Hello,

We survey the seabed for ports, wind farms and water companies, and we build our own field equipment. We need a torpedo-shaped autonomous underwater vehicle that two people can launch from a small boat. We expect to build about 60 a year for our crews and partner firms. It is a premium tool: reliability comes before price, but we won't pay for looks.

It has to image the seabed on both sides, log conductivity and temperature, hold its track without satellite fixes, and talk to the boat while it is under water. Working depth is 305 m. One charge must last 20 hours at 1.5 m/s, at a mean draw of 150 W for everything on board. It must also manage 2.3 m/s against a tide. It works in the sea and in fresh-water reservoirs, and must come up by itself if its drive stops.

Keep it under 65 kg and within 2.7 m long, 350 mm wide and 400 mm high over everything. The body must be round and 190.5 mm across, to lie in our saddles; their 50 mm wide pads bear 45 degrees either side of the keel. Our deck chargers give 29.4 V at 10 A. Between dives, the crew must fit a charged battery and take off the data on a wet deck, without tools.

Any point for lifting or towing must take 600 N upward. Tails get set down hard, so allow 135 N sideways at the tip of a control surface.

We have machining, sheet metal, welding, printing, coating and electronics assembly, and suppliers for castings, mouldings, rubber, motors and marine instruments.

Regards,
Field Equipment

The designer's answer:

**What 305 m does to a 190.5 mm tube**

At 305 m the sea presses with 1025 × 9.81 × 305 = 3.07 MPa. The energy is 150 W × 20 h = 3.0 kWh. The charger's 29.4 V means seven lithium cells in series at 4.2 V. Eight bought packs of 378 Wh, 21 cells each, give 3,024 Wh.

The first choice is between a flooded fairing with separate pressure bottles and a hull that is itself the pressure vessel. With the cells set low, the pack's farthest corner lies 77.4 mm from the axis, inside a clear radius of 80.5. A fairing and its gap would take perhaps 5 mm of radius, and the pack would have to sit higher, at the cost of stability. So the skin is the pressure hull.

The longest module is the battery, 800 mm. A plain 6061-T6 tube with a 4 mm wall and about 724 mm unsupported buckles near 3.2 MPa by the usual short-cylinder formula, which is no margin. A plain 6.5 mm wall would do, but weighs about 1.5 kg more than 4 mm with ring frames inside. With frames the longest bay is 223 mm and buckles near 10.9 MPa, 3.5 times the working pressure. Hoop stress is 3.07 × 95.25 / 4 = 73 MPa. The frames also give depth for blind screws, so handles and rail never pierce the wall.

At 60 a year the hulls are turned from thick tube or billet. An extrusion can't have inner rings, and a casting would need tooling and leak checks. Hulls are anodised and painted, with zinc anodes on bare seats.

From aft to fore come the tail cone, tail hull, navigation hull, battery, electronics, a sensor section and the nose: 2,390 mm in all. The last two flood. Their hollow is about 5 L; kept dry, it would need some 5 kg of ballast and bring the vehicle close to 65 kg. The modem transducer and the water probe live there, ahead of a 15 mm bulkhead.

The Doppler log looks down from a well in the navigation hull, and the inertial unit is dowelled to the other side of the same deck, so the two stay aligned. The side-scan arrays lie along the electronics hull, 10° below the horizontal.

**Joints that open on a wet deck**

Screwed joints are cheap but need tools. I use a band clamp at each of four joints: three grooved shoes under a 0.5 mm spring-steel strap, drawing two 20° flanges together, with an over-centre latch and a safety pin. At depth the sea pushes the dry modules together, so their bands work mainly in air. Lifted at the tail handle and the tow bail, 1.53 m apart, the worst joint sees no more than 574 N × 1.53 / 4 = 220 N·m, equal to 5.0 kN of pull. A latch tension of 1,500 N clamps with about 8.7 kN at a friction of 0.15; friction round the shoes will take some of that.

The two battery joints have 58 mm bands, because their flanges carry the countersunk M4 screws of the end caps. The other two have no such screws, and 36 mm is enough.

Each battery cap has a spigot with two O-rings that enters the next module. Guide pins engage before the connector does, and they stand at different angles at each end, so the battery goes in one way round only. The data drive sits in the face this opens.

**Tail: one motor, two servos**

With a drag coefficient of 0.4 on the frontal area, 2.3 m/s takes 0.5 × 1025 × 0.0285 × 2.3² × 0.4 = 31 N, or 71 W. At a propeller efficiency of 60% that is 118 W. A frameless motor of 0.75 N·m at 1,750 rpm gives 137 W without a gearbox. It turns a 138 mm three-blade propeller.

A magnetic coupling would avoid a shaft seal, but it adds a pressure-proof can and more bearings. I take a lip seal rated 50 bar against 31, on a ground, chromed 7 mm track. Sea pressure on that track pushes the shaft in with 118 N. With the thrust, the 608 bearing carries about 150 N, which its circlip passes to the motor mount.

Four independent fins would control roll, but need four servos in a cone that is already full. I yoke opposite fins, so one servo steers and one dives. At 2.3 m/s and a lift coefficient of 1, a fin of 0.0072 m² makes 19.5 N about 12 mm ahead of its axis: roughly 0.5 N·m a pair. The servo with its 2:1 gears holds 2 N·m continuously. Travel is ±25°, with hard stops at 28°.

The fin shaft is set by careless handling. 135 N at the tip, 93 mm from the outer bush, bends a 10 mm shaft to 129 MPa; annealed 316 yields near 205. At the fin's screw, the flats and a 3 mm hole leave a section modulus of 43.6 mm³: 135 × 63 / 43.6 = 195 MPa if the nylon carries none of the bending. The inner bush sees about 45 MPa on its projected area against a rating of 150.

Fins, propeller and fairings are sintered PA12, since moulds don't pay at this number. A stainless sleeve in the propeller hub takes the drive pin and the nut's clamp.

**Trim, wiring and building order**

The cells' centre lies 20.7 mm below the axis. At 12.5 kg of packs, that lowers the whole vehicle's centre of mass by 4.4 mm. Three stainless weights of 0.6 kg on a belly rail lower it further and shift in 30 mm steps. I estimate 57.3 L of displacement: 58.7 kg of sea water against 58.5 kg of vehicle, so 0.2 kg of lift. Fresh water takes away 57.3 × 0.025 = 1.4 kg; removing the weights returns about 1.6.

Power and CAN run from cap to cap above the cells, and connect through the blind-mate plugs. Service loops let each cap be drawn out with its leads on. The electronics tray hangs on the nose bulkhead and comes out as one chassis; two fans carry heat to the hull wall. A magnet key stops the vehicle when inserted and stays on deck during a dive, so losing it can't end a mission. On deck, a lost key would leave the propeller free to start in someone's hands, so every vehicle needs a spare key, which stays on the boat.

The motor mount, motor and both servos are built on the bench and slide into the cone on one dowel. The tail hull, navigation hull and instruments follow. The cell stack is built on its cap and slides into the battery hull from aft. The modules are then greased, pushed together and latched.

**Against the email**

- Depth: met by calculation in the battery hull. The place I trust least is the log's deck, 13 mm thick over a radius of 78: 83 MPa if clamped, 137 if merely supported, before its holes. A hole can double that locally, to 274 against a yield near 270, so the deck has to be calculated with its holes, and thickened if they govern. The whole vehicle is to be proved at 3.84 MPa.
- Endurance: 3,024 / 150 = 20.2 h on paper, with under 1% in reserve and nothing for ageing cells. Ageing will break the 20 hours, so this is missed until the battery has two more packs: 10 × 378 × 0.8 = 3,024 Wh at 80% capacity, for about 160 mm and 4.5 kg more. A fifth pack's plug and leads at each protection board have to be worked out, and new places for the ring frames, the handle and the rail's screws. To be tested with aged packs in cold water.
- 1.5 and 2.3 m/s: to be tested; both rest on my drag figure.
- Surfacing, sea and fresh water: estimated to float in both; to be trimmed in a tank, with the hand levers on. The two added packs' length displaces 0.0285 × 160 = 4.6 L, or 4.7 kg of sea water, for their 4.5 kg. Fresh water then takes away 61.9 × 0.025 = 1.5 kg, still under the weights' 1.6.
- Mass: 58.5 kg, about 63 with the two added packs, against 65, so the hand levers and the foam that floats them must stay under 2 kg together; to be weighed with them on. Two people then carry up to 32.5 kg each; launching from a small boat is to be tried. Lifted at tail handle and bail, the longer vehicle puts 63 × 9.81 × 1.69 / 4 = 261 N·m on its worst joint, or 5.9 kN of pull. The band's 8.7 kN is before friction round the shoes, so it is to be load-tested.
- Size: 2,390 long, about 2,550 with the two added packs, 296 wide over the fins, 331 from lower fin to antenna, against 2,700, 350 and 400: met.
- Saddles: met. The body is 190.5 across; the weights end about 21° from the keel and the arrays begin at 67°, and the pads cover about 30° to 60°, so under the battery and electronics hulls the pads find bare skin.
- Charger: voltage and current met through the vehicle's own socket, whose eight 5 A contacts carry up to 20 A. 120 Ah at 10 A takes 12 hours, and the 150 Ah of ten packs will take 15, so crews need a spare battery. Charging that one off the vehicle is missed so far: it needs a mating adapter with the charge controls. Its housing for a wet deck has to be worked out, and a charge switch that heeds the packs' temperatures as the vehicle's does.
- No tools: latches, battery and drive need none, but I estimate 500 N to push a greased joint home. On a wet deck feet slip at about 80 × 9.81 × 0.3 = 235 N, so this is missed until a captive hand lever closes and parts each battery joint. Where it can pivot beside the band has to be worked out, and how it gives 500 N over the last 16 mm. To be tested with cold hands.
- 600 N: met by the handles and the bail. A handle's grip sees about 45 MPa. A bail with a foot bar 11 mm deep would see 230 there if the bar worked alone; 6061-T6 yields near 270. That is 1.2 times, where lifting gear usually has 3, and the vehicle could drop on someone. So the bar is 18 mm deep, for 230 × (11 / 18)² = 86 MPa, or 3.1 times; the foot under it sees about 83. The bail stands 64 mm high, which leaves a 34 mm opening for a gloved hand.
- 135 N at a fin tip: the bushes hold, as above. The shaft has only 5% left at its screw hole, so its 316 has to be ordered cold-drawn, with a higher certified yield. The fin's nylon is only about 1.3 mm thick over the shaft at its thinnest, so the fin is to be tested.
- Surveying, positioning and the underwater link: instruments are fitted; performance to be tested at sea.
- Sixty a year: the processes suit it. Price: not costed.

The model that follows doesn't have the two added packs, the hand levers, the charging adapter or the spare key yet, and all four hold up its release.

Another weak spot still open is roll. Nothing steers it, and the righting arm is only an estimated 8.8 mm. At 2.3 m/s the propeller's torque, 118 W / 183 rad/s = 0.64 N·m, heels the vehicle about 7°. In fresh water, without the weights, the arm falls to about 6 mm and the heel grows to 11°. Whether both arrays still cover the seabed then has to be worked out before release; if not, the yoked fins need a small opposed set against the torque.

design.py (build123d, millimetres) builds the pieces and their assembly, and ends with product, the parts list, where each made piece names the folder of its shop programs. Its other words: bodies: what moves as one, the first standing still; joins: how the copies of a body hold; joints: a tree, each at 0 in the pose drawn; loops: pins that close a linkage; couples: gears, screws, belts and cables; cables: drawn only; order: each copy with the way it comes from, and how far; show: about six seconds of the product at work; along: threaded on before the wire is fixed; yearly: how many are made in a year; spec: the ratings, loads, sizes and flows of such a product; drives: what moves each axis; balances: it walks, flies, swims or balances; tolerances: datums, sizes and fits that matter, by piece. Part 1 of 5:

FILE: design.py
"""X runs from the propeller's tip to the nose; starboard is -y."""

import math

from build123d import *


# ---------------------------------------------------------------- hull and stations
HULL_R = 95.25
WALL, DRY_WALL = 5, 4  # of the flooded section, and between the ring frames of the two long modules
BORE_R = HULL_R - WALL
FRAME_R, FRAME_LEAD = 80.5, 3  # inside the ring frames, which also take the blind screws, and their lead-ins
AXIS_Z = 148  # the lower fin's tip is on the floor
CAP_SEAM, CONE_LINE, FIN_X, CONE_SEAM, TAIL_SEAM = 64, 155, 161, 216, 465
JOINT_TAIL, JOINT_BATTERY, JOINT_SENSOR, JOINT_NOSE = 720, 1520, 2050, 2210
NAV_L = JOINT_TAIL - TAIL_SEAM
BATTERY_L = JOINT_BATTERY - JOINT_TAIL
ELECTRONICS_L = JOINT_SENSOR - JOINT_BATTERY
SENSOR_L = JOINT_NOSE - JOINT_SENSOR
TOP, STARBOARD, BELLY, PORT = 0, 90, 180, 270  # angles about the hull's axis
PITCH = {3: 0.5, 4: 0.7, 5: 0.8, 6: 1, 10: 1, 12: 1, 16: 1.5, 18: 1}  # fine pitches from M10 up
CLEAR = {3: 3.4, 4: 4.5, 5: 5.5}
SUNK = {3: 6.9, 4: 9.3, 5: 11.5}  # countersinks for ISO 10642
SINK = 0.1  # a countersunk head lies this far under the face
EDGE = 0.5  # lead-in chamfers

# ---------------------------------------------------------------- module joints
MOUTH_R, MOUTH_L = 83.25, 12  # relief, so that the O-rings clear the screw holes
SEAT_R, SEAT_L, LAND_L = 82.5, 32, 37  # 165 H8 bore, its shoulder, and the end of the thick wall
FIT = 0.05  # the mean play of an H8/f7 fit, taken off the spigot's radius
CORD, GLAND = 3.53, (4.7, 2.8)  # width and depth: a squeeze of 21 % on the rings that stay
SLIP_CORD, SLIP_GLAND, SLIP_LEAD = 2.5, (3.4, 1.9), 5.5  # 24 %, and 15 at the limits, behind a long lead-in on those of the field joints
SEAT_GLANDS = (16, 23.5)
CAP_GAP, COLLAR_R = 0.3, 83.15
SPIGOT_R, SPIGOT_L, SPIGOT_GLANDS = 70, 20, (-16, -9.5)
CAP_BORE_R, CAP_STEP, WEB = 62, (2, 66), 6
CAP_SCREW_X, CAP_SCREW_ANGLES, CAP_THREAD = 6.5, (60, 180, 300), 8
GUIDE_R, GUIDE_D, GUIDE_L, GUIDE_IN = 76, 5, 20, 9
GUIDE_ANGLES = ((80, 280), (115, 245))  # aft joint, fore joint: the pins let the battery in one way up and one way round
MATE_Z, MATE_D, MATE_SCREW_Y, MATE_FLANGE = 40, 25, 18, 3
MATE_LEAD_IN, DOCK_Z = MATE_D + 1.2, -41
VENT_Y, VENT_Z = 30, -36
LEAK_Z = -73
TAPE_W, TAPE_T, KEEL_FLAT = 12, 0.5, 78.5  # water-sensing tape along the keel, and the flat on the discs that pass over it
VALVE_X = 465.5  # the battery's relief valve, on the port side
ANODE_SPOTS = {"navigation": (166.5, PORT), "battery": (350.5, PORT), "electronics": (263, 300), "sensor": (80, PORT)}  # station in the hull, angle
KEY_D, KEY_X = 4, 4  # dowels that clock the nose bulkhead
NOSE_WEB_X, NOSE_WEB, NOSE_CUP_R = 17, 15, 74

# ---------------------------------------------------------------- band clamps
WIDE, NARROW = 58, 36
FLANGE_L = {WIDE: 17, NARROW: 8}
FLANGE_R, GROOVE_R, FLANK = 90.5, 86.5, 20
BAND_PLAY, SHOE_R, STRAP_T = 0.5, 95.8, 0.5
SHOE_DRAW = 0.8  # a shoe's way to the bottom of its groove: it takes up 0.58 along the hull
BAND_R = SHOE_R + STRAP_T
BAND_ROOM = 8  # over the strap: the shoes and their screws lift by 5.7 to let the flanges go
SHOE_ARC, SHOE_ANGLES, STRAP_GAP = 112, (STARBOARD, STARBOARD + 120, STARBOARD + 240), 6
EDGE_SCREW_X, EDGE_SCREW_ANGLES = 23, (-45, 0, 45)
LATCH_ANGLES = (10, 26)  # from the strap's gap on the port side
LATCH_T, LATCH_W, LATCH_WIRE, LATCH_BAR, LATCH_TAIL = 1, 14, 3, 5, 9
LATCH_PIVOT, LATCH_HINGE, LATCH_HOOK = (7, 100.8), (14, 101.8), (-6.5, 100.6)  # angle, radius; the pull passes under the pivot: past centre
LATCH_LOCK, LOCK_D, LOCK_L, LEVER_R, LATCH_OPEN = (33, 101.2), 4, 20, 105, 130  # the safety pin; the lever's web, and its swing

# ---------------------------------------------------------------- nose and sensor section
NOSE_ARCS, NOSE_TURNS = (271, 140), (18, 48)  # the third arc closes on the axis
NOSE_SPIGOT_L, NOSE_BORE_R, NOSE_BORE_L, NOSE_FLOOR, NOSE_FLOOR_R = 20, 78, 92, 164, 25  # flooded
NOSE_PLAY, NOSE_GLAND_X, NOSE_GLAND = 0.25, -14, (3.4, 2.15)  # an O-ring's friction keeps the nose on while its band is off
FLOAT_L, FLOAT_PLAY, FLOAT_SEAT, FLOAT_WELL_D, FLOAT_THREAD = 63, 0.5, 18.8, 16, 11  # its length trims the vehicle level
SENSOR_POCKET = (37, 134)
FLOOD_D, FLOOD_X, FLOOD_ANGLES = 10, (55, 88, 121), (225, 325)  # flood holes on the port side
BLEED_D, BLEED_X = 4, (85, 128)  # the air leaves under the tow bail, the last water at the belly
NECK_D, NECK_L = 25, 12
MODEM_X, MODEM_SCREW_X, MODEM_SCREW_ANGLE, MODEM_FLANGE = 76, 62, 25, 4
MODEM_ROWS = ((-86, -6, 37), (-100, -4, 37), (-112, 0, 36.5), (-124, 10, 36), (-133, 23, 34), (-138, 42, 27))  # z, tail, radius
PROBE_X, PROBE_ANGLE, PROBE_R, PROBE_H, PROBE_SCREW_X = 92, 107, 31, 15, 24
SWITCH_X, SWITCH_ANGLE = 46, 17
BEACON_D, BEACON_L, BEACON_SCREW_Z, BEACON_FOOT, BEACON_DRAW = 26, 100, 21, 6, 0.5
FEED_PLACES = ((-24, 46), (0, -46), (-34, -40))  # switch, modem, water probe
DEPTH_PLACE, RELIEF_PLACE, ANODE_PLACE = (34, -40), (0, 56), (38, 38)

# ---------------------------------------------------------------- handles
HANDLE_PITCH, HANDLE_L, HANDLE_H, HANDLE_BAR, HANDLE_T = 115, 132, 59, 14, 14
HANDLE_BENDS, HANDLE_ROUND = (17, 8), 4
FOOT_D, FOOT_T, FOOT_SCREW_Y, FOOT_THREAD, POST_THREAD = 38, 4.5, 13, 8.5, 9
NAV_HANDLE_X, BATTERY_HANDLE_X, ELECTRONICS_HANDLE_X = 109, 408, 126
BAIL_OUTLINE = ((20, 0), (131, 0), (93, 64), (1, 64), (-4, 45))
BAIL_WINDOW = ((24, 18), (105, 18), (85, 52), (11, 52), (10, 45))  # over a foot bar 18 deep, which carries the lift
BAIL_T, BAIL_ROUND, BAIL_FEET, BAIL_BENDS = 12, 2, (59, 112), (7, 4)

# ---------------------------------------------------------------- electronics module
ELECTRONICS_FRAMES = ((61, 94), (174, 193), (257, 269), (335, 347), (418, 441))
ELECTRONICS_LAND = 474
PORT_WALL, PORT_LANDS = 8, ((275, 329), (441, 460))  # thicker at the shore sockets and under the antenna
BLIND_M4 = 8.5
SONAR_ANGLES, SONAR_W, SONAR_H, SONAR_END = (100, 260), 42, 11, 7
SONAR_TIP, SONAR_FROM, SONAR_TO, SONAR_SPLIT = 31, 104, 507, 355
SONAR_STUB_X, SONAR_STUB_D = 183.5, 12
SONAR_SCREW_X, SONAR_SCREW_Y, SONAR_SEAT, FAIRING_SCREW_X, FAIRING_SEAT = (SONAR_STUB_X, 341, 435), 13, 4, 88, 9
SHORE_X, SHORE_L, SHORE_W, SHORE_H, SHORE_SOCKET_X, SHORE_SCREW_X, SHORE_EDGE = 302, 94, 38, 9, 15, 39, 2
SHORE_LOW, SHORE_LOW_L = 2.5, 56  # the guard is low round the sockets, so that fingers grip their plugs
SPOT_D, SPOT_DEPTH, PORT_SPOT_D, PORT_SPOT_DEPTH = 19, 0.6, 25, 1  # spot faces for M10 and M16
ANTENNA_X = 452
ANTENNA_ROWS = ((-8, -42, 50, 33), (5, -44, 44, 33), (19, -45, 37, 31), (33, -50, 30, 28), (48, -68, 22, 29), (63, -101, 14, 39),
                (74, -122, 9, 50), (79, -128, 6, 54))  # height, aft end, fore end, width
ANTENNA_CAP_T, ANTENNA_LIGHT_X, ANTENNA_LIGHT_D, ANTENNA_LIGHT_L = 9, (-104, -78, -28), 4, 9
AERIAL_X, AERIAL_L, AERIAL_W, AERIAL_DEPTH, AERIAL_RISE = -61, 104, 26, 4, 6.5
MAST_L, MAST_W, MAST_BOSS_R, MAST_H = 72, 16, 12.5, 18
MAST_SCREW_X, MAST_SEAT, MAST_CROSS_X, MAST_CROSS_Z, MAST_CROSS_SEAT = 28, 9, 19.5, 11, 12
TRAY_FROM, TRAY_W, TRAY_T, TRAY_Z, TRAY_RIM, TRAY_END_H, TRAY_END_W = 76, 132, 2, -6, 16, 28, 110
TRAY_TO = ELECTRONICS_L + NOSE_WEB_X
TRAY_SCREW_Y, TRAY_SCREW_Z, TRAY_WAYS, GROMMET_D = (-42, 0, 42), 13, ((220, -15), (220, 20), (391, -28), (391, 6), (391, 28)), 16
DISC_R, DISC_T, DISC_WINDOW, DISC_NOTCH_D, DISC_GATE = 80.1, 4, (84, 36, 47), 20, 28
DISC_SOCKETS = ((-58, 36, 30), (58, 36, -30), (-56, -38, -30), (56, -38, 30))  # y, z and its plug's turn: charging, Ethernet, the two arrays
STANDOFF_D, STANDOFF_L, BOARD_T, BOARD_MARGIN = 4.2, 10, 1.6, 5
TRAY_BOARDS = {  # middle along the hull, length, width, and the side of the tray
    "Power board": (152, 110, 100, 1), "Main computer": (305, 146, 102, 1), "Radio board": (446, 80, 60, 1),
    "Sonar processor": (305, 130, 90, -1), "Modem board": (448, 90, 90, -1)}
SINK_H = {"Main computer": 26, "Radio board": 6, "Sonar processor": 20, "Modem board": 14}  # heat sinks and shield cans
FAN_BOARDS, FAN_SIDE, FAN_T, FAN_PITCH, FAN_BORE, FAN_HUB, FAN_THREAD = ("Main computer", "Sonar processor"), 60, 15, 50, 57, 29, 12

# ---------------------------------------------------------------- battery module
BATTERY_FRAMES = ((104, 120), (343, 358), (433, 444), (454, 477), (670, 686))
CELL_L, CELL_PITCH, CELL_ROWS, CELL_LOW = 70, 22.2, (3, 4, 5, 6, 3), -61  # 21700 cells, 7s3p, set low
PACK_L, PACK_RIM, PACKS = CELL_L + 6, 12.5, 4  # room for cells of 21.7 x 70.9, their tabs and insulators, and a wall of 1.5
HOLDER_T, HOLDER_POCKET, HOLDER_LEDGE, HOLDER_EDGE, HOLDER_WINDOW = 8, 3, 9, 1, (64, 22, 50)
PAD_T, PAD_SEAT, PACK_PLAY = 1.5, 1, 0.3  # a foam pad, squeezed by a third, keeps each pack against its seat
PACK_PITCH = PACK_L + PAD_SEAT + HOLDER_T - 2 * HOLDER_POCKET
BLOCK_L = PACKS * PACK_PITCH + HOLDER_T
BLOCK_GAP = 78
BLOCK_X = (SEAT_L, SEAT_L + BLOCK_L + BLOCK_GAP)
ROD_PLACES, ROD_L, ROD_IN, ROD_THREAD = ((0, 71), (56, -42), (-56, -42)), 745, 10, 12
SPACER_D, SPACER_BORE, SPACER_NECK_D, SPACER_NECK_L, SPACER_HOLE = 10, 6, 8, HOLDER_T + 0.1, 8.2  # their necks butt through the holders: the rods clamp metal only
SPACER_L = {"Pack spacer": PACK_PITCH, "Block spacer": HOLDER_T + BLOCK_GAP, "End bush": HOLDER_T + 1.5}
GUARD_SCREWS, GUARD_L, GUARD_W, GUARD_Z, GUARD_POST = ((-40, 32), (40, 32), (-62, -27), (62, -27)), 134, 69, 2.5, 8
RAIL_FROM, RAIL_TO, RAIL_W, RAIL_H, RAIL_EDGE = 54, 702, 28, 9, 1
RAIL_SCREW_X, RAIL_FIRST, RAIL_PITCH, RAIL_HOLES = (110, 350, 470, 680), 70, 30, 21
WEIGHT_X, WEIGHTS, WEIGHT_L, WEIGHT_T, WEIGHT_LIP, WEIGHT_SEAT, WEIGHT_EDGE = 385, 3, 59.6, 13, 8, 5, 2
WEIGHT_W = 74  # 0.6 kg each; they come off in fresh water
WEIGHT_END_L, RAIL_PLAY = 36, 0.3

# ---------------------------------------------------------------- navigation hull and tail hull
NAV_FRAMES, NAV_WALL, DECK_WALL = ((45, 58), (160, 173)), 5, 6  # thicker beside the log's well
LOG_X, LOG_R, LOG_FLANGE_R, LOG_FLANGE, LOG_SHOULDER, LOG_FACE = 119, 64, 76.5, 6, -73, -86
WELL_R, WELL_WALL, WELL_FLOOR, WELL_TOP = 78, 6, -54, -41
DECK_L, DECK_CORNER, DECK_END = 2 * (WELL_R + WELL_WALL), 31, 2  # the belly stays solid round the well, under a flat deck; the turned bays end a little short of it
DECK_X = (LOG_X - DECK_L / 2 - DECK_END, LOG_X + DECK_L / 2 + DECK_END)
LOG_SCREW_R, LOG_SCREWS, LOG_THREAD, LOG_RING, LOG_PLUG_X, LOG_PLUG_D = 71.5, 6, 7.5, (118, 2.62), -36, 22
INERTIAL_X, INERTIAL_SIZE, INERTIAL_SOCKET = 31, (90, 96, 66), (60, 30)
INERTIAL_SCREWS, INERTIAL_PINS, INERTIAL_SEAT = ((0, -28), (0, 28), (40, -28), (40, 28)), ((20, -40), (20, 40)), 5
SEAM_GAP = 0.2
NAV_SPIGOT_R, NAV_SPIGOT_L, NAV_RING_R, NAV_RING_X, NAV_GLANDS = 86, 22, 68, 6, (-18, -10.5)
NAV_SCREW_R, NAV_SCREW_ANGLES, NAV_THREAD = 74.5, (-110, -66, -22, 22, 66, 110), 10  # clear of the well
TAIL_L, TAIL_R = TAIL_SEAM - CONE_SEAM, 71
TAIL_ARC = (TAIL_L**2 + (HULL_R - TAIL_R) ** 2) / (2 * (HULL_R - TAIL_R))  # tangent to the hull
TAIL_FLANGE, TAIL_FLANGE_R, TAIL_WALL, TAIL_STEPS = (32, 40), 50, 3.5, (54, 66, 78, 90, 102, 120, 138, 156, 180)
TAIL_RING_X = TAIL_L - NAV_SPIGOT_L - NAV_THREAD
CONE_SPIGOT_R, CONE_SPIGOT_L, CONE_GLANDS = 64, 26, (9.5, 17)
CONE_SCREW_R, CONE_SCREW_ANGLES, CONE_THREAD = 57.5, range(0, 360, 60), 12.5
DRIVE_BOARD, DRIVE_HOLES, DRIVE_POST = 91, 81, 50

# ---------------------------------------------------------------- tail cone and propeller drive; x from the propeller's tip
CONE_ARC, CONE_TIP_X, CONE_TIP_R = 810, 25, 6.4
CONE_LINE_W, CONE_LINE_DEPTH = 0.6, 0.5
CONE_BORE_R, CONE_BORE_X, POCKET_X, POCKET_FLAT, POCKET_R, POCKET_CORNER = 53, 173, 151, 43, 50.5, 10.5
CONE_BAYS = ((178, 196, 57), (196, 212, 61))  # from, to, radius
YOKE_ROOM_R, YOKE_ROOM_X, CONE_FLOOR_X, CONE_FLOOR_R, CONE_STEP = 41, 138, 73, 12.5, (90, 25)
NIPPLE_X, NIPPLE_D, NIPPLE_PITCH, RELIEF_W, RELIEF_DEPTH = 55, 30, 1, 2, 0.8  # M30 x 1 for the seal cap
SPANNER_X, SPANNER_D, SPANNER_DEPTH, SPANNER_ANGLES = 60, 3, 3, (60, 240)
JOURNAL_D, SHAFT_D, SEAL_D, SEAL_W = 8, 10, 22, 7
TRACK_D, TRACK_X, PROP_SEAT_D = 7, (27, 62.8), 6  # the shaft steps down twice: the bearing clears the seal's track, the seal clears the pin's hole
AFT_BEARING, AFT_BEARING_X, AFT_FLOAT, SHAFT_WAY = (16, 5, 10.6), 64, 1, 13  # 688: outside, width, inner ring
FORE_BEARING, FORE_BEARING_X, CLIP_D, CLIP_W = (22, 7, 12.5), 242, 23, 1.1  # 608, and DIN 472 22 x 1
MOUNT_X, MOUNT_FLANGE, MOUNT_SHOULDER_D, MOUNT_FLOOR, MOUNT_R, MOUNT_END = 239, (242, 248), 18, 252, 38.5, 272
MOUNT_SPIGOT_R = CONE_BORE_R - 0.04
MOUNT_SCREW_ANGLES, MOUNT_THREAD, MOUNT_WAY_R, MOUNT_WAY_D, MOUNT_WAY_ANGLES = (30, 150, 270), 7.5, 44.5, 11.5, (72, 162)
MOUNT_PIN_ANGLE, DOWEL_IN, DOWEL_PLAY = 90, 5, 0.05
STATOR_X, STATOR_D, STATOR_L, STATOR_BORE, STATOR_RIM, WINDING_H, SLOTS, POLES = 259, 70, 10, 51, 2, 5, 18, 20
AIR_GAP, ROTOR_BORE, ROTOR_OVER, BOND = 0.6, 40, 2, 0.05
HUB_X, HUB_FLANGE_X, HUB_FLANGE_R, HUB_NOSE_R, HUB_END = FORE_BEARING_X + FORE_BEARING[1], 254, 22, 6.2, 271
SHAFT_KEY_X, SHAFT_KEY, KEYSEAT, KEYWAY = 261, (10, 2), 1.2, 1  # DIN 6885 A 2 x 2 x 10
SHAFT_FROM, SHAFT_AFT_STEP, SHAFT_FORE_STEP, SHAFT_TO = 6, 14, 270, 281
PROP_HUB, PROP_HUB_R, PROP_PITCH, PROP_ANGLE, BLADES = (10, 24), 8, 120, 72, 3
BLADE_ROWS = ((6, 12, 6.6), (14, 16, 6), (24, 21.5, 5), (36, 23, 3.7), (48, 20.5, 2.6), (58, 16, 1.9), (65, 10.5, 1.4), (69, 4.5, 1.2))  # radius, chord, thickness
PIN_X, PIN_D, PIN_L = 22.5, 2.5, 10
SLEEVE_FLATS, SLEEVE_PLAY, PIN_PLAY = 10, 0.05, 0.5  # the propeller's metal core; its slot is too deep to press on the pin
STEP_X, THRUST_D = 25.6, 10  # the shaft's first step, a cone of 20 degrees, and the collar that seats on it
NUT_R, NUT_ARC, NUT_BOSS_X, NUT_BOSS_D, NUT_THREAD, NUT_FLATS = 7, 13, 12.5, 7.8, 7.7, 12
NUT_FACE = PROP_HUB[0] - 0.2  # clear of the nylon: the boss clamps the sleeve

# ---------------------------------------------------------------- fins and their drives; about the fin's axis, z outward
FIN_RANGE, FIN_STOP = 25, 28  # working range and hard stops
FIN_TAIL, FIN_THICK, FIN_EDGE, FIN_GAP = -50, 0.15, 1, 1.6  # NACA 0015
FIN_ROWS = ((40, 58), (132, 16.5), (138, 13.3), (143, 9), (146.5, 3), (AXIS_Z, -4))  # height, leading edge
FIN_SHAFT_D, FIN_SHAFT_TOP, FIN_FLATS, FIN_FLAT_Z, FIN_SCREW_Z, FIN_SCREW_SEAT, FIN_PLAY = 10, 105, 7, 78, 85, 6, 0.25
BUSH_Z, BUSH_D, BUSH_L, BUSH_FLANGE_D, BUSH_FLANGE, BUSH_SPOT = 55, 12, 6, 18, 1, 18.5
FIN_GLAND, INNER_BUSH_L, FIN_WAY = 2, 4, 10.4  # the O-ring runs between the flanged bush and a second one, which stands on a shoulder
BUSH_SEAT = BUSH_L - BUSH_FLANGE + FIN_GLAND + INNER_BUSH_L
FIN_COLLAR_D, FIN_COLLAR_T, FIN_SQUARE, END_PLAY = 14, 1, 7, 0.05
FIN_TIP_L, RUN_OUT_R = 2.5, 10  # a cone, and flats that run out softly, lead the shaft through its O-ring
ARM_Z, GEAR_Z, GEAR_T, WASHER_T = 28, 37.2, 5, 1.6
YOKE_BOSS, YOKE_BOSS_Y, YOKE_LINK_X, YOKE_LINK_Y, BRIDGE_X, BRIDGE_Y, YOKE_CORNER_Z, YOKE_FILLET = 7, 11, 3, 6, (11, 17), (15, 21), 31.5, 3.5
YOKE_SCREW_Z = (ARM_Z + GEAR_Z) / 2
BRIDGE_BEVEL, BEVEL_L = 2.5, 2 * (ARM_Z - YOKE_FILLET)  # at the hard stops the bridge clears the propeller shaft and the other pair by 1.4
SQUARE_TOP = GEAR_Z - 0.5
SECTOR_BORE, SECTOR_PIN_D, SECTOR_PIN_L, SECTOR_PINS = FIN_SHAFT_D + 0.1, 2, 10, ((-5, -5), (5, 5))
MODULE, SECTOR_TEETH, PINION_TEETH, BACKLASH, MESH_ANGLE, SECTOR_ARC = 1, 48, 24, 0.1, -26.25, 75
SECTOR_HEEL = (FIN_X - POCKET_X - YOKE_BOSS * math.cos(math.radians(FIN_STOP))) / math.sin(math.radians(FIN_STOP))  # where each stop face begins
SECTOR_STOP_L = 15
CENTRES = MODULE * (SECTOR_TEETH + PINION_TEETH) / 2
SERVO_CASE, SERVO_AXIS, SERVO_EARS, SERVO_EAR_T, SERVO_HOLES = (40.4, 20, 26.7, 10), 10.1, 54.5, 2.5, (49.5, 10)  # the standard servo case
SERVO_COLLAR, SPLINE_D, SPLINE_TOP, SPLINE_IN = (13, 1.6), 5.9, 15.4, 3.5
SERVO_LEAD, CARRIER_SLOT = (3.4, 2, 4), 4  # its grommet's diameter, length and height over the case's bottom, and the slot that lets it pass
SPLINE_TEETH, SPLINE_ROOT_D, SPLINE_PLAY = 25, 5.4, 0.04
SERVO_Z = GEAR_Z + SPLINE_IN - SPLINE_TOP
CARRIER_W, CARRIER_H, CARRIER_PLAY, SERVO_CORNER, CARRIER_PIN_Y, CARRIER_THREAD, CARRIER_SEAT = 27, 13, 0.1, 3, 9, 9, 5

# ---------------------------------------------------------------- bought units and plugs
HEADS = {"ISO4762": {3: (5.5, 3), 4: (7, 4)}, "ISO7380": {3: (5.7, 1.65), 4: (7.6, 2.2), 5: (9.5, 2.75)}, "ISO10642": {3: (6.72, 1.86), 4: (8.96, 2.48), 5: (11.2, 3.1)}}
HEX_KEY = {3: 2, 4: 2.5, 5: 3}
PLUG_THREAD, FEED_THREAD, DEPTH_THREAD, DEPTH_HEAD, SWITCH_HEAD, SWITCH_KEY = 8, 12, 20, 9.5, 5, 9
FITTING_D, FITTING_RINGS = {10: 18, 16: 24}, {10: (12, 1.5), 16: (18, 1.5)}  # a fitting's flange, and the O-ring in its face, by thread
FITTING_T, FACE_GLAND = 2, (2.1, 1.15)  # the flange seats on metal and squeezes its ring by 23 %
SHORE_THREAD, SHORE_HEAD, BLANK_D, BLANK_H, VALVE_HEAD, PLUG_HEAD = 14.5, 4, 20, 7, 7.5, 4.5
HEXAGON_TOP, AERIAL_HEAD, AERIAL_NOSE_D, AERIAL_PLUG_TOP = 7, 13.5, 11, 28
COUPLING_L, WET_PLUG_D, WET_PLUG_L, HARNESS_D, HARNESS_L = 8, 13, 24, 22, 16
DISC_STEM, DISC_HEAD, ELBOW_D, ELBOW_Z, ELBOW_L = 10, 3, 15, 17, 16
MATE_NOSE_D, MATE_NOSE_L, MATE_RING_Z = 18, 13, -3.4
DOCK_D, DOCK_L, DRIVE_SIZE, DRIVE_GRIP = 24, 45, (9, 18, 56), 4
LEAK_T, LEAK_Y, BILGE_X, BILGE_ANGLE = 4, 12, (186, 210), 8
ANODE_D, ANODE_H, ANODE_SEAT = 18, 7, 3
LOG_PLUG_L, INERTIAL_PLUG = 19, 8
PACK_BLISTER = (60, 60, 8)  # over a pack's protection circuit
PLUG_H, HEADER_H = 8, 8  # plugs on the made boards, and on the bought ones
POWER_PLUGS = {"battery": (-46, -24), "tail": (-46, 0), "leak": (-47, 26), "charge": (-22, -41),
               "computer": (48, -30), "payload": (48, -15), "radio": (48, 0), "switch": (48, 14), "sense": (48, 29)}
DRIVE_PLUGS = {"phase 1": (-37, 14), "phase 2": (-37, 0), "phase 3": (-37, -14), "supply": (-16, 38), "bus": (16, 39),
               "hall": (39, 12), "leak": (39, -14), "rudder": (-4, -39), "elevator": (16, -39)}
GUARD_PLUGS = {"pack 1": (-24, 24), "pack 2": (-11, 24), "pack 3": (11, 24), "pack 4": (24, 24), "output": (-10, -28), "sense": (54, 8),
               "heat 1": (-31, 28), "heat 2": (-17.5, 28), "heat 3": (17.5, 28), "heat 4": (31, 28)}


# ---------------------------------------------------------------- places
def around(x, angle, r=HULL_R, y=0):
    """On a cylinder of radius r, with z pointing outward at that angle; y shifts it sideways along the skin."""
    return Location((x, 0, 0), (angle, 0, 0)) * Pos(0, y, math.sqrt(r * r - y * y))


def axial(x, y, z, way=1):
    """On a face across the hull, with z pointing forward (1) or aft (-1)."""
    return Location((x, y, z), (0, 90 * way, 0))


def circle_of(x, r, angles, way=1):
    return [axial(x, -r * math.sin(math.radians(a)), r * math.cos(math.radians(a)), way) for a in angles]


def polar(r, angle):
    return r * math.cos(math.radians(angle)), r * math.sin(math.radians(angle))


def each(outer, inner):
    return [a * b for a in outer for b in inner]


def lifted(places, by):
    return [p * Pos(0, 0, by) for p in places]


FLIP, OVER = Rot(0, 0, 180), Rot(180, 0, 0)
UP, DOWN = (Align.CENTER, Align.CENTER, Align.MIN), (Align.CENTER, Align.CENTER, Align.MAX)
CAP_HOLES = [around(CAP_SCREW_X, a, COLLAR_R) for a in CAP_SCREW_ANGLES]
MOUTH_HOLES = [around(CAP_SCREW_X, a, FLANGE_R) for a in CAP_SCREW_ANGLES]
GUIDE_HOLES = [circle_of(CAP_GAP, GUIDE_R, angles, -1) for angles in GUIDE_ANGLES]
LEAK_HOLE = axial(SEAT_L, 0, LEAK_Z)
ROD_HOLES = [axial(SEAT_L, y, z) for y, z in ROD_PLACES]
CAP_MATE, BULKHEAD_MATE, BULKHEAD_DOCK = axial(WEB - SPIGOT_L, 0, MATE_Z), axial(SEAT_L, 0, MATE_Z), axial(SEAT_L, 0, DOCK_Z)
MATE_HOLES = [Pos(0, y, 0) for y in (-MATE_SCREW_Y, MATE_SCREW_Y)]
CAP_VENT, BULKHEAD_VENT = axial(-SPIGOT_L, VENT_Y, VENT_Z, -1), axial(SEAT_L - WEB, VENT_Y, VENT_Z, -1)
KEY_HOLES = [around(x, TOP, COLLAR_R) for x in (-KEY_X, KEY_X)]
FEED_HOLES = [axial(SEAT_L, *p) for p in FEED_PLACES]
DEPTH_HOLE, RELIEF_HOLE, ANODE_HOLE = (axial(SEAT_L, *p) for p in (DEPTH_PLACE, RELIEF_PLACE, ANODE_PLACE))
BEACON_HOLES = [axial(SEAT_L, 0, z) for z in (-BEACON_SCREW_Z, BEACON_SCREW_Z)]
TRAY_HOLES = [axial(NOSE_WEB_X, y, TRAY_SCREW_Z, -1) for y in TRAY_SCREW_Y]
DISC_HOLES = [axial(TRAY_FROM - DISC_T, y, TRAY_SCREW_Z, -1) for y in TRAY_SCREW_Y[::2]]
FLOOD_HOLES = [around(x, a) for x in FLOOD_X for a in FLOOD_ANGLES]
BLEED_HOLES = [around(x, a) for x, a in zip(BLEED_X, (TOP, BELLY))]
FLOAT_HOLE = axial(NOSE_FLOOR, 0, 0, -1)
MODEM_HOLES = [around(MODEM_SCREW_X, BELLY + s * MODEM_SCREW_ANGLE) for s in (-1, 1)]
PROBE_HOLES = [around(PROBE_X + s * PROBE_SCREW_X, PROBE_ANGLE) for s in (-1, 1)]
SONAR_HOLES = [around(x, a, y=s * SONAR_SCREW_Y) for a in SONAR_ANGLES for x in SONAR_SCREW_X for s in (-1, 1)]
FAIRING_HOLES = [around(FAIRING_SCREW_X, a) for a in SONAR_ANGLES]
STUB_HOLES = [around(SONAR_STUB_X, a) for a in SONAR_ANGLES]
SHORE_HOLES = [around(SHORE_X + s * SHORE_SCREW_X, TOP) for s in (-1, 1)]
MAST_HOLES = [around(ANTENNA_X + s * MAST_SCREW_X, TOP) for s in (-1, 1)]
SHORE_SPOTS = [around(SHORE_X + s * SHORE_SOCKET_X, TOP, HULL_R - PORT_SPOT_DEPTH) for s in (-1, 1)]
MAST_SPOT, VALVE_SPOT = around(ANTENNA_X, TOP, HULL_R - SPOT_DEPTH), around(VALVE_X, PORT, HULL_R - PORT_SPOT_DEPTH)
ANODE_SEATS = {hull: around(x, angle, HULL_R - SPOT_DEPTH) for hull, (x, angle) in ANODE_SPOTS.items()}
DISC_PORTS = [axial(0, y, z, -1) * Rot(0, 0, turn) for y, z, turn in DISC_SOCKETS]
FAN_CORNERS = [Pos(a * FAN_PITCH / 2, b * FAN_PITCH / 2) for a in (-1, 1) for b in (-1, 1)]
MAST_CROSS = [Location((x, -MAST_W / 2, MAST_CROSS_Z), (90, 0, 0)) for x in (-MAST_CROSS_X, MAST_CROSS_X)]
RAIL_HOLES_IN_HULL = [around(x, BELLY) for x in RAIL_SCREW_X]
NAV_HOLES = circle_of(NAV_RING_X, NAV_SCREW_R, NAV_SCREW_ANGLES)
LOG_HOLES = [Pos(*polar(LOG_SCREW_R, 30 + k * 360 / LOG_SCREWS), WELL_FLOOR) * OVER for k in range(LOG_SCREWS)]
INERTIAL_HOLES = [Pos(x, y, WELL_FLOOR) * OVER for x, y in INERTIAL_SCREWS]
INERTIAL_PIN_HOLES, LOG_PLUG_HOLE = [Pos(x, y, WELL_FLOOR) * OVER for x, y in INERTIAL_PINS], Pos(LOG_PLUG_X, 0, WELL_FLOOR) * OVER
DRIVE_CORNERS = [(a * DRIVE_HOLES / 2, b * DRIVE_HOLES / 2) for a in (-1, 1) for b in (-1, 1)]
DRIVE_POST_HOLES = [axial(TAIL_FLANGE[1], y, z) for y, z in DRIVE_CORNERS]
FIN_ANGLES = (TOP, BELLY, STARBOARD, PORT)
FIN_PORTS = [around(FIN_X, a, BUSH_Z) for a in FIN_ANGLES]
SERVO_PLACE = Location((*polar(CENTRES, MESH_ANGLE), SERVO_Z), (0, 0, 180))
SERVO_MID = SERVO_AXIS - SERVO_CASE[0] / 2
EAR_HOLES = [Pos(SERVO_MID + a * SERVO_HOLES[0] / 2, b * SERVO_HOLES[1] / 2, 0) for a in (-1, 1) for b in (-1, 1)]
SERVO_GROMMET = axial(SERVO_AXIS, 0, SERVO_LEAD[2] - SERVO_CASE[2])
CARRIER_END = SERVO_PLACE.position.X + FIN_X - MOUNT_X
CARRIER_SCREW, *CARRIER_PINS = (axial(CARRIER_END, y, -CARRIER_H / 2, -1) for y in (0, -CARRIER_PIN_Y, CARRIER_PIN_Y))
FINS = [Pos(FIN_X, 0, 0) * Rot(a, 0, 0) for a in FIN_ANGLES]
PAIRS = FINS[::2]  # rudder, elevator
SERVOS = each(PAIRS, [SERVO_PLACE])
MOUNT_SCREW_HOLES, MOUNT_PIN_HOLES = (lifted(each(SERVOS, holes), MOUNT_FLOOR - MOUNT_X) for holes in ([CARRIER_SCREW], CARRIER_PINS))
CONE_PIN_HOLE, = circle_of(CONE_SEAM + CONE_SPIGOT_L, CONE_SCREW_R, [MOUNT_PIN_ANGLE])
BEVELS = [axial(BRIDGE_X[1], BRIDGE_Y[0] - EDGE, 0), Location((BRIDGE_X[0] - EDGE, BRIDGE_Y[1], 0), (-90, 0, 90))]  # beside two edges of a yoke's bridge
SECTOR_PIN_HOLES = [Pos(x, y, GEAR_T) for x, y in SECTOR_PINS]


def handle_feet(x):
    return x - HANDLE_PITCH / 2, x + HANDLE_PITCH / 2


def foot_holes(stations):
    return [around(x, TOP, y=s * FOOT_SCREW_Y) for x in stations for s in (-1, 1)]


def fore_end(length, places):
    """The places of a hull's aft end, carried to its fore end."""
    return [Pos(length, 0, 0) * FLIP * p for p in places]


def shoe_holes(width):
    """(x, angle from the shoe's middle): the latch's holes at both ends, and on a wide shoe the pairs at its edges."""
    latch = [(0, s * (60 - a)) for s in (-1, 1) for a in LATCH_ANGLES]
    return latch + [(s * EDGE_SCREW_X, a) for a in EDGE_SCREW_ANGLES for s in (-1, 1) if width == WIDE]


def strap_holes(width):
    """(x, angle) of the screws that hold only the strap."""
    row = shoe_holes(WIDE)[4:] if width == WIDE else shoe_holes(NARROW)[1::2]
    return [(x, s + a) for s in SHOE_ANGLES for x, a in row if width == WIDE or abs(s + a - PORT) > LATCH_ANGLES[1]]


LATCH_HOLES = [(0, PORT + s * a) for s in (-1, 1) for a in LATCH_ANGLES]


def board_corners(name):
    """A tray board's mounting holes, from its middle."""
    _, length, width, _ = TRAY_BOARDS[name]
    return [(a * (length / 2 - BOARD_MARGIN), b * (width / 2 - BOARD_MARGIN)) for a in (-1, 1) for b in (-1, 1)]


def cell_centres():
    return [((k - (n - 1) / 2) * CELL_PITCH, CELL_LOW + row * CELL_PITCH * math.sin(math.radians(60))) for row, n in enumerate(CELL_ROWS) for k in range(n)]


# ---------------------------------------------------------------- turned profiles: (x, r), or (x, r, radius) at the end of an arc
def mirrored(profile, length):
    return [(length - x, r) for x, r in reversed(profile)]


def band_seat(width):
    """From a joint's face: the flange, its sloped flank, and the groove up to the skin."""
    flank = (FLANGE_R - GROOVE_R) * math.tan(math.radians(FLANK))
    end = width / 2 + BAND_PLAY
    return [(0, FLANGE_R), (FLANGE_L[width], FLANGE_R), (FLANGE_L[width] + flank, GROOVE_R), (end, GROOVE_R), (end, HULL_R - EDGE), (end + EDGE, HULL_R)]


def mouth(depth=SEAT_L, lead=0):
    return [(0, MOUTH_R + EDGE), (EDGE, MOUTH_R), (MOUTH_L, MOUTH_R), (MOUTH_L + 2, SEAT_R), (depth, SEAT_R), (depth, FRAME_R + lead), (depth + lead, FRAME_R)]


def bays(start, frames, end, wall=DRY_WALL):
    """The thin-walled stretches between ring frames: (from, to, radius)."""
    edges = [start, *(x for frame in frames for x in frame), end]
    return [(a, b, HULL_R - wall) for a, b in zip(edges[::2], edges[1::2]) if b > a]


def lead_ins(start, frames, end):
    """The chamfers at both ends of the bays, each from a frame's bore outward."""
    edges = [start, *(x for frame in frames for x in frame), end]
    return [[(x - (-1) ** k * FRAME_LEAD, FRAME_R), (x, FRAME_R + FRAME_LEAD)] for k, x in enumerate(edges)]


def keel_line(bays):
    """Along the floors of the longer bays, and over the ring frames between them at the slope of their lead-ins."""
    ramp = lambda r: r - FRAME_R - FRAME_LEAD
    return [p for a, b, r in sorted(bays) if b - a > 18 for p in ((a - FRAME_LEAD, FRAME_R), (a + ramp(r), r), (b - ramp(r), r), (b + FRAME_LEAD, FRAME_R))][1:-1]


def glands(r, starts, gland=GLAND):
    return [(x, x + gland[0], r - gland[1]) for x in starts]


def shoe_inside(width):
    """Half of a shoe's inner face, from its middle: the web, the flank that bears on the hull's, and the lip."""
    slope = math.tan(math.radians(FLANK))
    return [(FLANGE_L[width] + (FLANGE_R - r) * slope, r) for r in (FLANGE_R + SHOE_DRAW, GROOVE_R + SHOE_DRAW)] + [(width / 2, GROOVE_R + SHOE_DRAW)]


def nose_outside():
    x, r, last, arcs = NARROW / 2 + BAND_PLAY + EDGE, HULL_R, 0, []
    for radius, turn in zip((*NOSE_ARCS, None), (*NOSE_TURNS, 90)):
        (c0, s0), (c1, s1) = polar(1, last), polar(1, turn)
        radius = radius or r / c0
        x, r, last = x + radius * (s1 - s0), max(r - radius * (c0 - c1), 0) * (turn < 90), turn
        arcs.append((x, r, radius))
    spigot = MOUTH_R - NOSE_PLAY
    return [(-NOSE_SPIGOT_L, spigot - 1), (1 - NOSE_SPIGOT_L, spigot), (0, spigot), *band_seat(NARROW), *arcs]


def cone_r(x):
    """The black cone is one arc from its tip to the tail hull."""
    dx, dr = CONE_SEAM - CONE_TIP_X, TAIL_R - CONE_TIP_R
    rise = math.sqrt(CONE_ARC**2 / (dx * dx + dr * dr) - 0.25)
    cx, cr = CONE_TIP_X + dx / 2 + rise * dr, CONE_TIP_R + dr / 2 - rise * dx
    return cr + math.sqrt(CONE_ARC**2 - (x - cx) ** 2)


def tail_r(x):
    return HULL_R - TAIL_ARC + math.sqrt(TAIL_ARC**2 - (TAIL_L - x) ** 2)


CAP_BODY = [(CAP_GAP, COLLAR_R), (MOUTH_L - 1, COLLAR_R), (MOUTH_L + 1, SEAT_R - FIT), (SEAT_L - EDGE, SEAT_R - FIT), (SEAT_L, SEAT_R - FIT - EDGE)]
BATTERY_CAP_OUTSIDE = [(-SPIGOT_L, SPIGOT_R - 1), (2.5 - SPIGOT_L, SPIGOT_R - FIT), (CAP_GAP, SPIGOT_R - FIT), *CAP_BODY]
JOINT_GLANDS = glands(SPIGOT_R, SPIGOT_GLANDS, SLIP_GLAND)
BATTERY_CAP_INSIDE = [(-SPIGOT_L, 0), (WEB - SPIGOT_L, 0), (WEB - SPIGOT_L, CAP_BORE_R), (CAP_STEP[0], CAP_BORE_R), CAP_STEP,
                      (SEAT_L - EDGE, CAP_STEP[1]), (SEAT_L, CAP_STEP[1] + EDGE)]
BULKHEAD_INSIDE = [(CAP_GAP, SPIGOT_R + 1), (SLIP_LEAD, SPIGOT_R), (SEAT_L - WEB, SPIGOT_R), (SEAT_L - WEB, 0), (SEAT_L, 0)]
NOSE_BULKHEAD_OUTSIDE = mirrored(CAP_BODY[1:], 0) + CAP_BODY[1:]
NOSE_BULKHEAD_INSIDE = [(-SEAT_L, NOSE_CUP_R + EDGE), (EDGE - SEAT_L, NOSE_CUP_R), (NOSE_WEB_X, NOSE_CUP_R), (NOSE_WEB_X, 0), (SEAT_L, 0)]
NOSE_BULKHEAD_GLANDS = glands(SEAT_R, [-x - GLAND[0] for x in SEAT_GLANDS])
NOSE_GLANDS = glands(MOUTH_R, [NOSE_GLAND_X], NOSE_GLAND)
NOSE_INSIDE = [(-NOSE_SPIGOT_L, NOSE_BORE_R), (NOSE_BORE_L, NOSE_BORE_R), (NOSE_FLOOR, NOSE_FLOOR_R), (NOSE_FLOOR, 0)]
FLOAT_OUTSIDE = [(NOSE_FLOOR - back, NOSE_FLOOR_R - FLOAT_PLAY + back * (NOSE_BORE_R - NOSE_FLOOR_R) / (NOSE_FLOOR - NOSE_BORE_L)) for back in (FLOAT_L - 3, 0)]
FLOAT_OUTSIDE.insert(0, (NOSE_FLOOR - FLOAT_L, FLOAT_OUTSIDE[0][1]))
FLOAT_INSIDE = [(NOSE_FLOOR - FLOAT_L, FLOAT_WELL_D / 2), (NOSE_FLOOR - FLOAT_SEAT, FLOAT_WELL_D / 2), (NOSE_FLOOR - FLOAT_SEAT, CLEAR[5] / 2), (NOSE_FLOOR, CLEAR[5] / 2)]
SENSOR_OUTSIDE = band_seat(NARROW) + mirrored(band_seat(NARROW), SENSOR_L)
NOSE_SOCKET = [(0, MOUTH_R + 1), (3, MOUTH_R), (NOSE_SPIGOT_L + 2, MOUTH_R), (NOSE_SPIGOT_L + 2, FRAME_R)]
SENSOR_INSIDE = mouth(SEAT_L + SEAM_GAP) + mirrored(NOSE_SOCKET, SENSOR_L)
SENSOR_BAYS = [(*SENSOR_POCKET, BORE_R)]
ELECTRONICS_OUTSIDE = band_seat(WIDE) + mirrored(band_seat(NARROW), ELECTRONICS_L)
ELECTRONICS_INSIDE = mouth() + mirrored(mouth(), ELECTRONICS_L)
ELECTRONICS_BAYS = bays(LAND_L, sorted(ELECTRONICS_FRAMES + PORT_LANDS), ELECTRONICS_LAND) + [(*land, HULL_R - PORT_WALL) for land in PORT_LANDS]
ELECTRONICS_LEADS = lead_ins(LAND_L, ELECTRONICS_FRAMES, ELECTRONICS_LAND)
BATTERY_OUTSIDE = band_seat(WIDE) + mirrored(band_seat(WIDE), BATTERY_L)
BATTERY_MOUTH = mouth(lead=HOLDER_EDGE)  # the cell stack enters aft
BATTERY_INSIDE = BATTERY_MOUTH + mirrored(mouth(), BATTERY_L)
BATTERY_BAYS, BATTERY_LEADS = (cut(LAND_L + 2, BATTERY_FRAMES, BATTERY_L - LAND_L) for cut in (bays, lead_ins))
BATTERY_KEEL, ELECTRONICS_KEEL = keel_line(BATTERY_BAYS), keel_line(ELECTRONICS_BAYS)
NAV_OUTSIDE = [(-NAV_SPIGOT_L, NAV_SPIGOT_R - 1), (2.5 - NAV_SPIGOT_L, NAV_SPIGOT_R - FIT), (SEAM_GAP, NAV_SPIGOT_R - FIT), (SEAM_GAP, HULL_R), *mirrored(band_seat(WIDE), NAV_L)]
NAV_INSIDE = [(-NAV_SPIGOT_L, NAV_RING_R), (NAV_RING_X, NAV_RING_R), (NAV_RING_X, FRAME_R), *mirrored(mouth(), NAV_L)]
NAV_BAYS, DECK_BAYS = bays(NAV_RING_X + 2, [DECK_X], NAV_L - LAND_L, NAV_WALL), bays(DECK_X[0], NAV_FRAMES, DECK_X[1], DECK_WALL)
TAIL_OUTSIDE = [(SEAM_GAP, tail_r(SEAM_GAP)), (TAIL_L, HULL_R, TAIL_ARC)]

TAIL_INSIDE = [(SEAM_GAP, CONE_SPIGOT_R + 1), (3, CONE_SPIGOT_R), (TAIL_FLANGE[0], CONE_SPIGOT_R), (TAIL_FLANGE[0], TAIL_FLANGE_R), (TAIL_FLANGE[1], TAIL_FLANGE_R),
               (TAIL_FLANGE[1], NAV_RING_R), (TAIL_L - NAV_SPIGOT_L, NAV_RING_R), (TAIL_L - NAV_SPIGOT_L, NAV_SPIGOT_R), (TAIL_L - 3, NAV_SPIGOT_R), (TAIL_L, NAV_SPIGOT_R + 1)]
TAIL_BAYS = [(a, b, round(tail_r(a) - TAIL_WALL, 1)) for a, b in zip((TAIL_FLANGE[1] + 2, *TAIL_STEPS), (*TAIL_STEPS, TAIL_RING_X))]
CONE_END = CONE_SEAM + CONE_SPIGOT_L
CONE_OUTSIDE = [(NIPPLE_X, NIPPLE_D / 2 - 0.8), (NIPPLE_X + 0.8, NIPPLE_D / 2), (CAP_SEAM, NIPPLE_D / 2), (CAP_SEAM, cone_r(CAP_SEAM)), (CONE_SEAM, TAIL_R, CONE_ARC),
                (CONE_SEAM, CONE_SPIGOT_R - FIT), (CONE_END - 2.5, CONE_SPIGOT_R - FIT), (CONE_END, CONE_SPIGOT_R - 1)]
CONE_SEATS = [(NIPPLE_X, SEAL_D / 2 + 0.3), (NIPPLE_X + 0.8, SEAL_D / 2), (NIPPLE_X + SEAL_W + 0.3, SEAL_D / 2), (NIPPLE_X + SEAL_W + 0.3, AFT_BEARING[0] / 2 + 0.3),
              (NIPPLE_X + SEAL_W + 0.6, AFT_BEARING[0] / 2), (AFT_BEARING_X + AFT_BEARING[1] + AFT_FLOAT, AFT_BEARING[0] / 2), (AFT_BEARING_X + AFT_BEARING[1] + AFT_FLOAT, SHAFT_WAY / 2)]
CONE_ROOM = [(CONE_FLOOR_X, SHAFT_WAY / 2), (CONE_FLOOR_X, CONE_FLOOR_R), (CONE_STEP[0], CONE_FLOOR_R), CONE_STEP, (YOKE_ROOM_X, YOKE_ROOM_R), (CONE_BORE_X, YOKE_ROOM_R), (CONE_BORE_X, CONE_BORE_R),
             (CONE_END - EDGE, CONE_BORE_R), (CONE_END, CONE_BORE_R + EDGE)]
CONE_GROOVES = [(CAP_SEAM - RELIEF_W, CAP_SEAM, NIPPLE_D / 2 - RELIEF_DEPTH), (CONE_LINE, CONE_LINE + CONE_LINE_W, round(cone_r(CONE_LINE) - CONE_LINE_DEPTH, 1)),
                *glands(CONE_SPIGOT_R, [CONE_SEAM + x for x in CONE_GLANDS])]
SEAL_CAP_OUTSIDE = [(CONE_TIP_X, CONE_TIP_R), (CAP_SEAM - 0.3, cone_r(CAP_SEAM - 0.3), CONE_ARC), (CAP_SEAM, cone_r(CAP_SEAM) - 0.4)]
SEAL_CAP_INSIDE = [(CONE_TIP_X, THRUST_D / 2 + 0.4), (NIPPLE_X - 0.3, THRUST_D / 2 + 0.4), (NIPPLE_X - 0.3, NIPPLE_D / 2), (CAP_SEAM, NIPPLE_D / 2)]
SEAL_CAP_RELIEF = [(NIPPLE_X - 0.3, NIPPLE_X - 0.3 + RELIEF_W, NIPPLE_D / 2 + 0.2)]
MOUNT_OUTSIDE = [(MOUNT_X, MOUNT_SPIGOT_R - EDGE), (MOUNT_X + EDGE, MOUNT_SPIGOT_R), (MOUNT_FLANGE[0], MOUNT_SPIGOT_R), (MOUNT_FLANGE[0], CONE_SPIGOT_R - 0.3),
                 (MOUNT_FLANGE[1], CONE_SPIGOT_R - 0.3), (MOUNT_FLANGE[1], MOUNT_R), (MOUNT_END - EDGE, MOUNT_R), (MOUNT_END, MOUNT_R - EDGE)]
MOUNT_INSIDE = [(MOUNT_X, MOUNT_SHOULDER_D / 2), (FORE_BEARING_X, MOUNT_SHOULDER_D / 2), (FORE_BEARING_X, FORE_BEARING[0] / 2), (MOUNT_FLOOR - EDGE, FORE_BEARING[0] / 2),
                (MOUNT_FLOOR, FORE_BEARING[0] / 2 + EDGE), (MOUNT_FLOOR, STATOR_D / 2 - 1), (STATOR_X, STATOR_D / 2 - 1), (STATOR_X, (STATOR_D + BOND) / 2),
                (MOUNT_END - EDGE, (STATOR_D + BOND) / 2), (MOUNT_END, STATOR_D / 2 + EDGE)]
MOUNT_CLIP = [(HUB_X, HUB_X + CLIP_W, CLIP_D / 2)]
HUB_OUTSIDE = [(HUB_X, HUB_NOSE_R), (HUB_FLANGE_X, HUB_NOSE_R), (HUB_FLANGE_X, HUB_FLANGE_R), (STATOR_X - ROTOR_OVER, HUB_FLANGE_R), (STATOR_X - ROTOR_OVER, (ROTOR_BORE - BOND) / 2),
               (HUB_END - EDGE, (ROTOR_BORE - BOND) / 2), (HUB_END, ROTOR_BORE / 2 - EDGE)]
HUB_BORE = JOURNAL_D + 0.02
SHAFT_OUTSIDE = [(SHAFT_FROM, 1.9), (SHAFT_FROM + 0.6, 2.5), (SHAFT_AFT_STEP, 2.5), (SHAFT_AFT_STEP + EDGE, PROP_SEAT_D / 2),
                 (STEP_X, PROP_SEAT_D / 2), (TRACK_X[0], TRACK_D / 2), (TRACK_X[1], TRACK_D / 2), (TRACK_X[1] + 1, JOURNAL_D / 2),
                 (AFT_BEARING_X + AFT_BEARING[1], JOURNAL_D / 2), (AFT_BEARING_X + AFT_BEARING[1], SHAFT_D / 2), (FORE_BEARING_X, SHAFT_D / 2), (FORE_BEARING_X, JOURNAL_D / 2),
                 (SHAFT_FORE_STEP - EDGE, JOURNAL_D / 2), (SHAFT_FORE_STEP, JOURNAL_D / 2 - EDGE), (SHAFT_FORE_STEP, 3), (SHAFT_TO - 0.7, 3), (SHAFT_TO, 2.3)]
SHAFT_RELIEFS = [(SHAFT_AFT_STEP - 1.5, SHAFT_AFT_STEP, 1.9), (SHAFT_FORE_STEP, SHAFT_FORE_STEP + 2, 2.3)]
THRUST_OUTSIDE = [(PROP_HUB[1], THRUST_D / 2), (TRACK_X[0], THRUST_D / 2)]
THRUST_INSIDE = [(PROP_HUB[1], (PROP_SEAT_D + SLEEVE_PLAY) / 2), (STEP_X + (TRACK_X[0] - STEP_X) * SLEEVE_PLAY / (TRACK_D - PROP_SEAT_D), (PROP_SEAT_D + SLEEVE_PLAY) / 2), (TRACK_X[0], TRACK_D / 2)]
NUT_OUTSIDE = [(0, 0), (0, 0.8), (NUT_FACE, NUT_R, NUT_ARC), (NUT_FACE, NUT_BOSS_D / 2), (NUT_BOSS_X, NUT_BOSS_D / 2)]
FIN_JOURNAL_R = FIN_SHAFT_D / 2 - 0.015
COLLAR_Z = BUSH_Z + BUSH_FLANGE + END_PLAY
FIN_SHAFT_OUTSIDE = [(ARM_Z, FIN_JOURNAL_R - 1.2), (ARM_Z + FIN_TIP_L, FIN_JOURNAL_R), (COLLAR_Z, FIN_JOURNAL_R), (COLLAR_Z, FIN_COLLAR_D / 2), (COLLAR_Z + FIN_COLLAR_T, FIN_COLLAR_D / 2),
                     (COLLAR_Z + FIN_COLLAR_T, FIN_JOURNAL_R), (FIN_SHAFT_TOP - EDGE, FIN_JOURNAL_R), (FIN_SHAFT_TOP, FIN_JOURNAL_R - EDGE)]  # (z, r)
SQUARE_HOLE, KEYWAY_W = FIN_SQUARE + 0.06, SHAFT_KEY[1] + 0.04
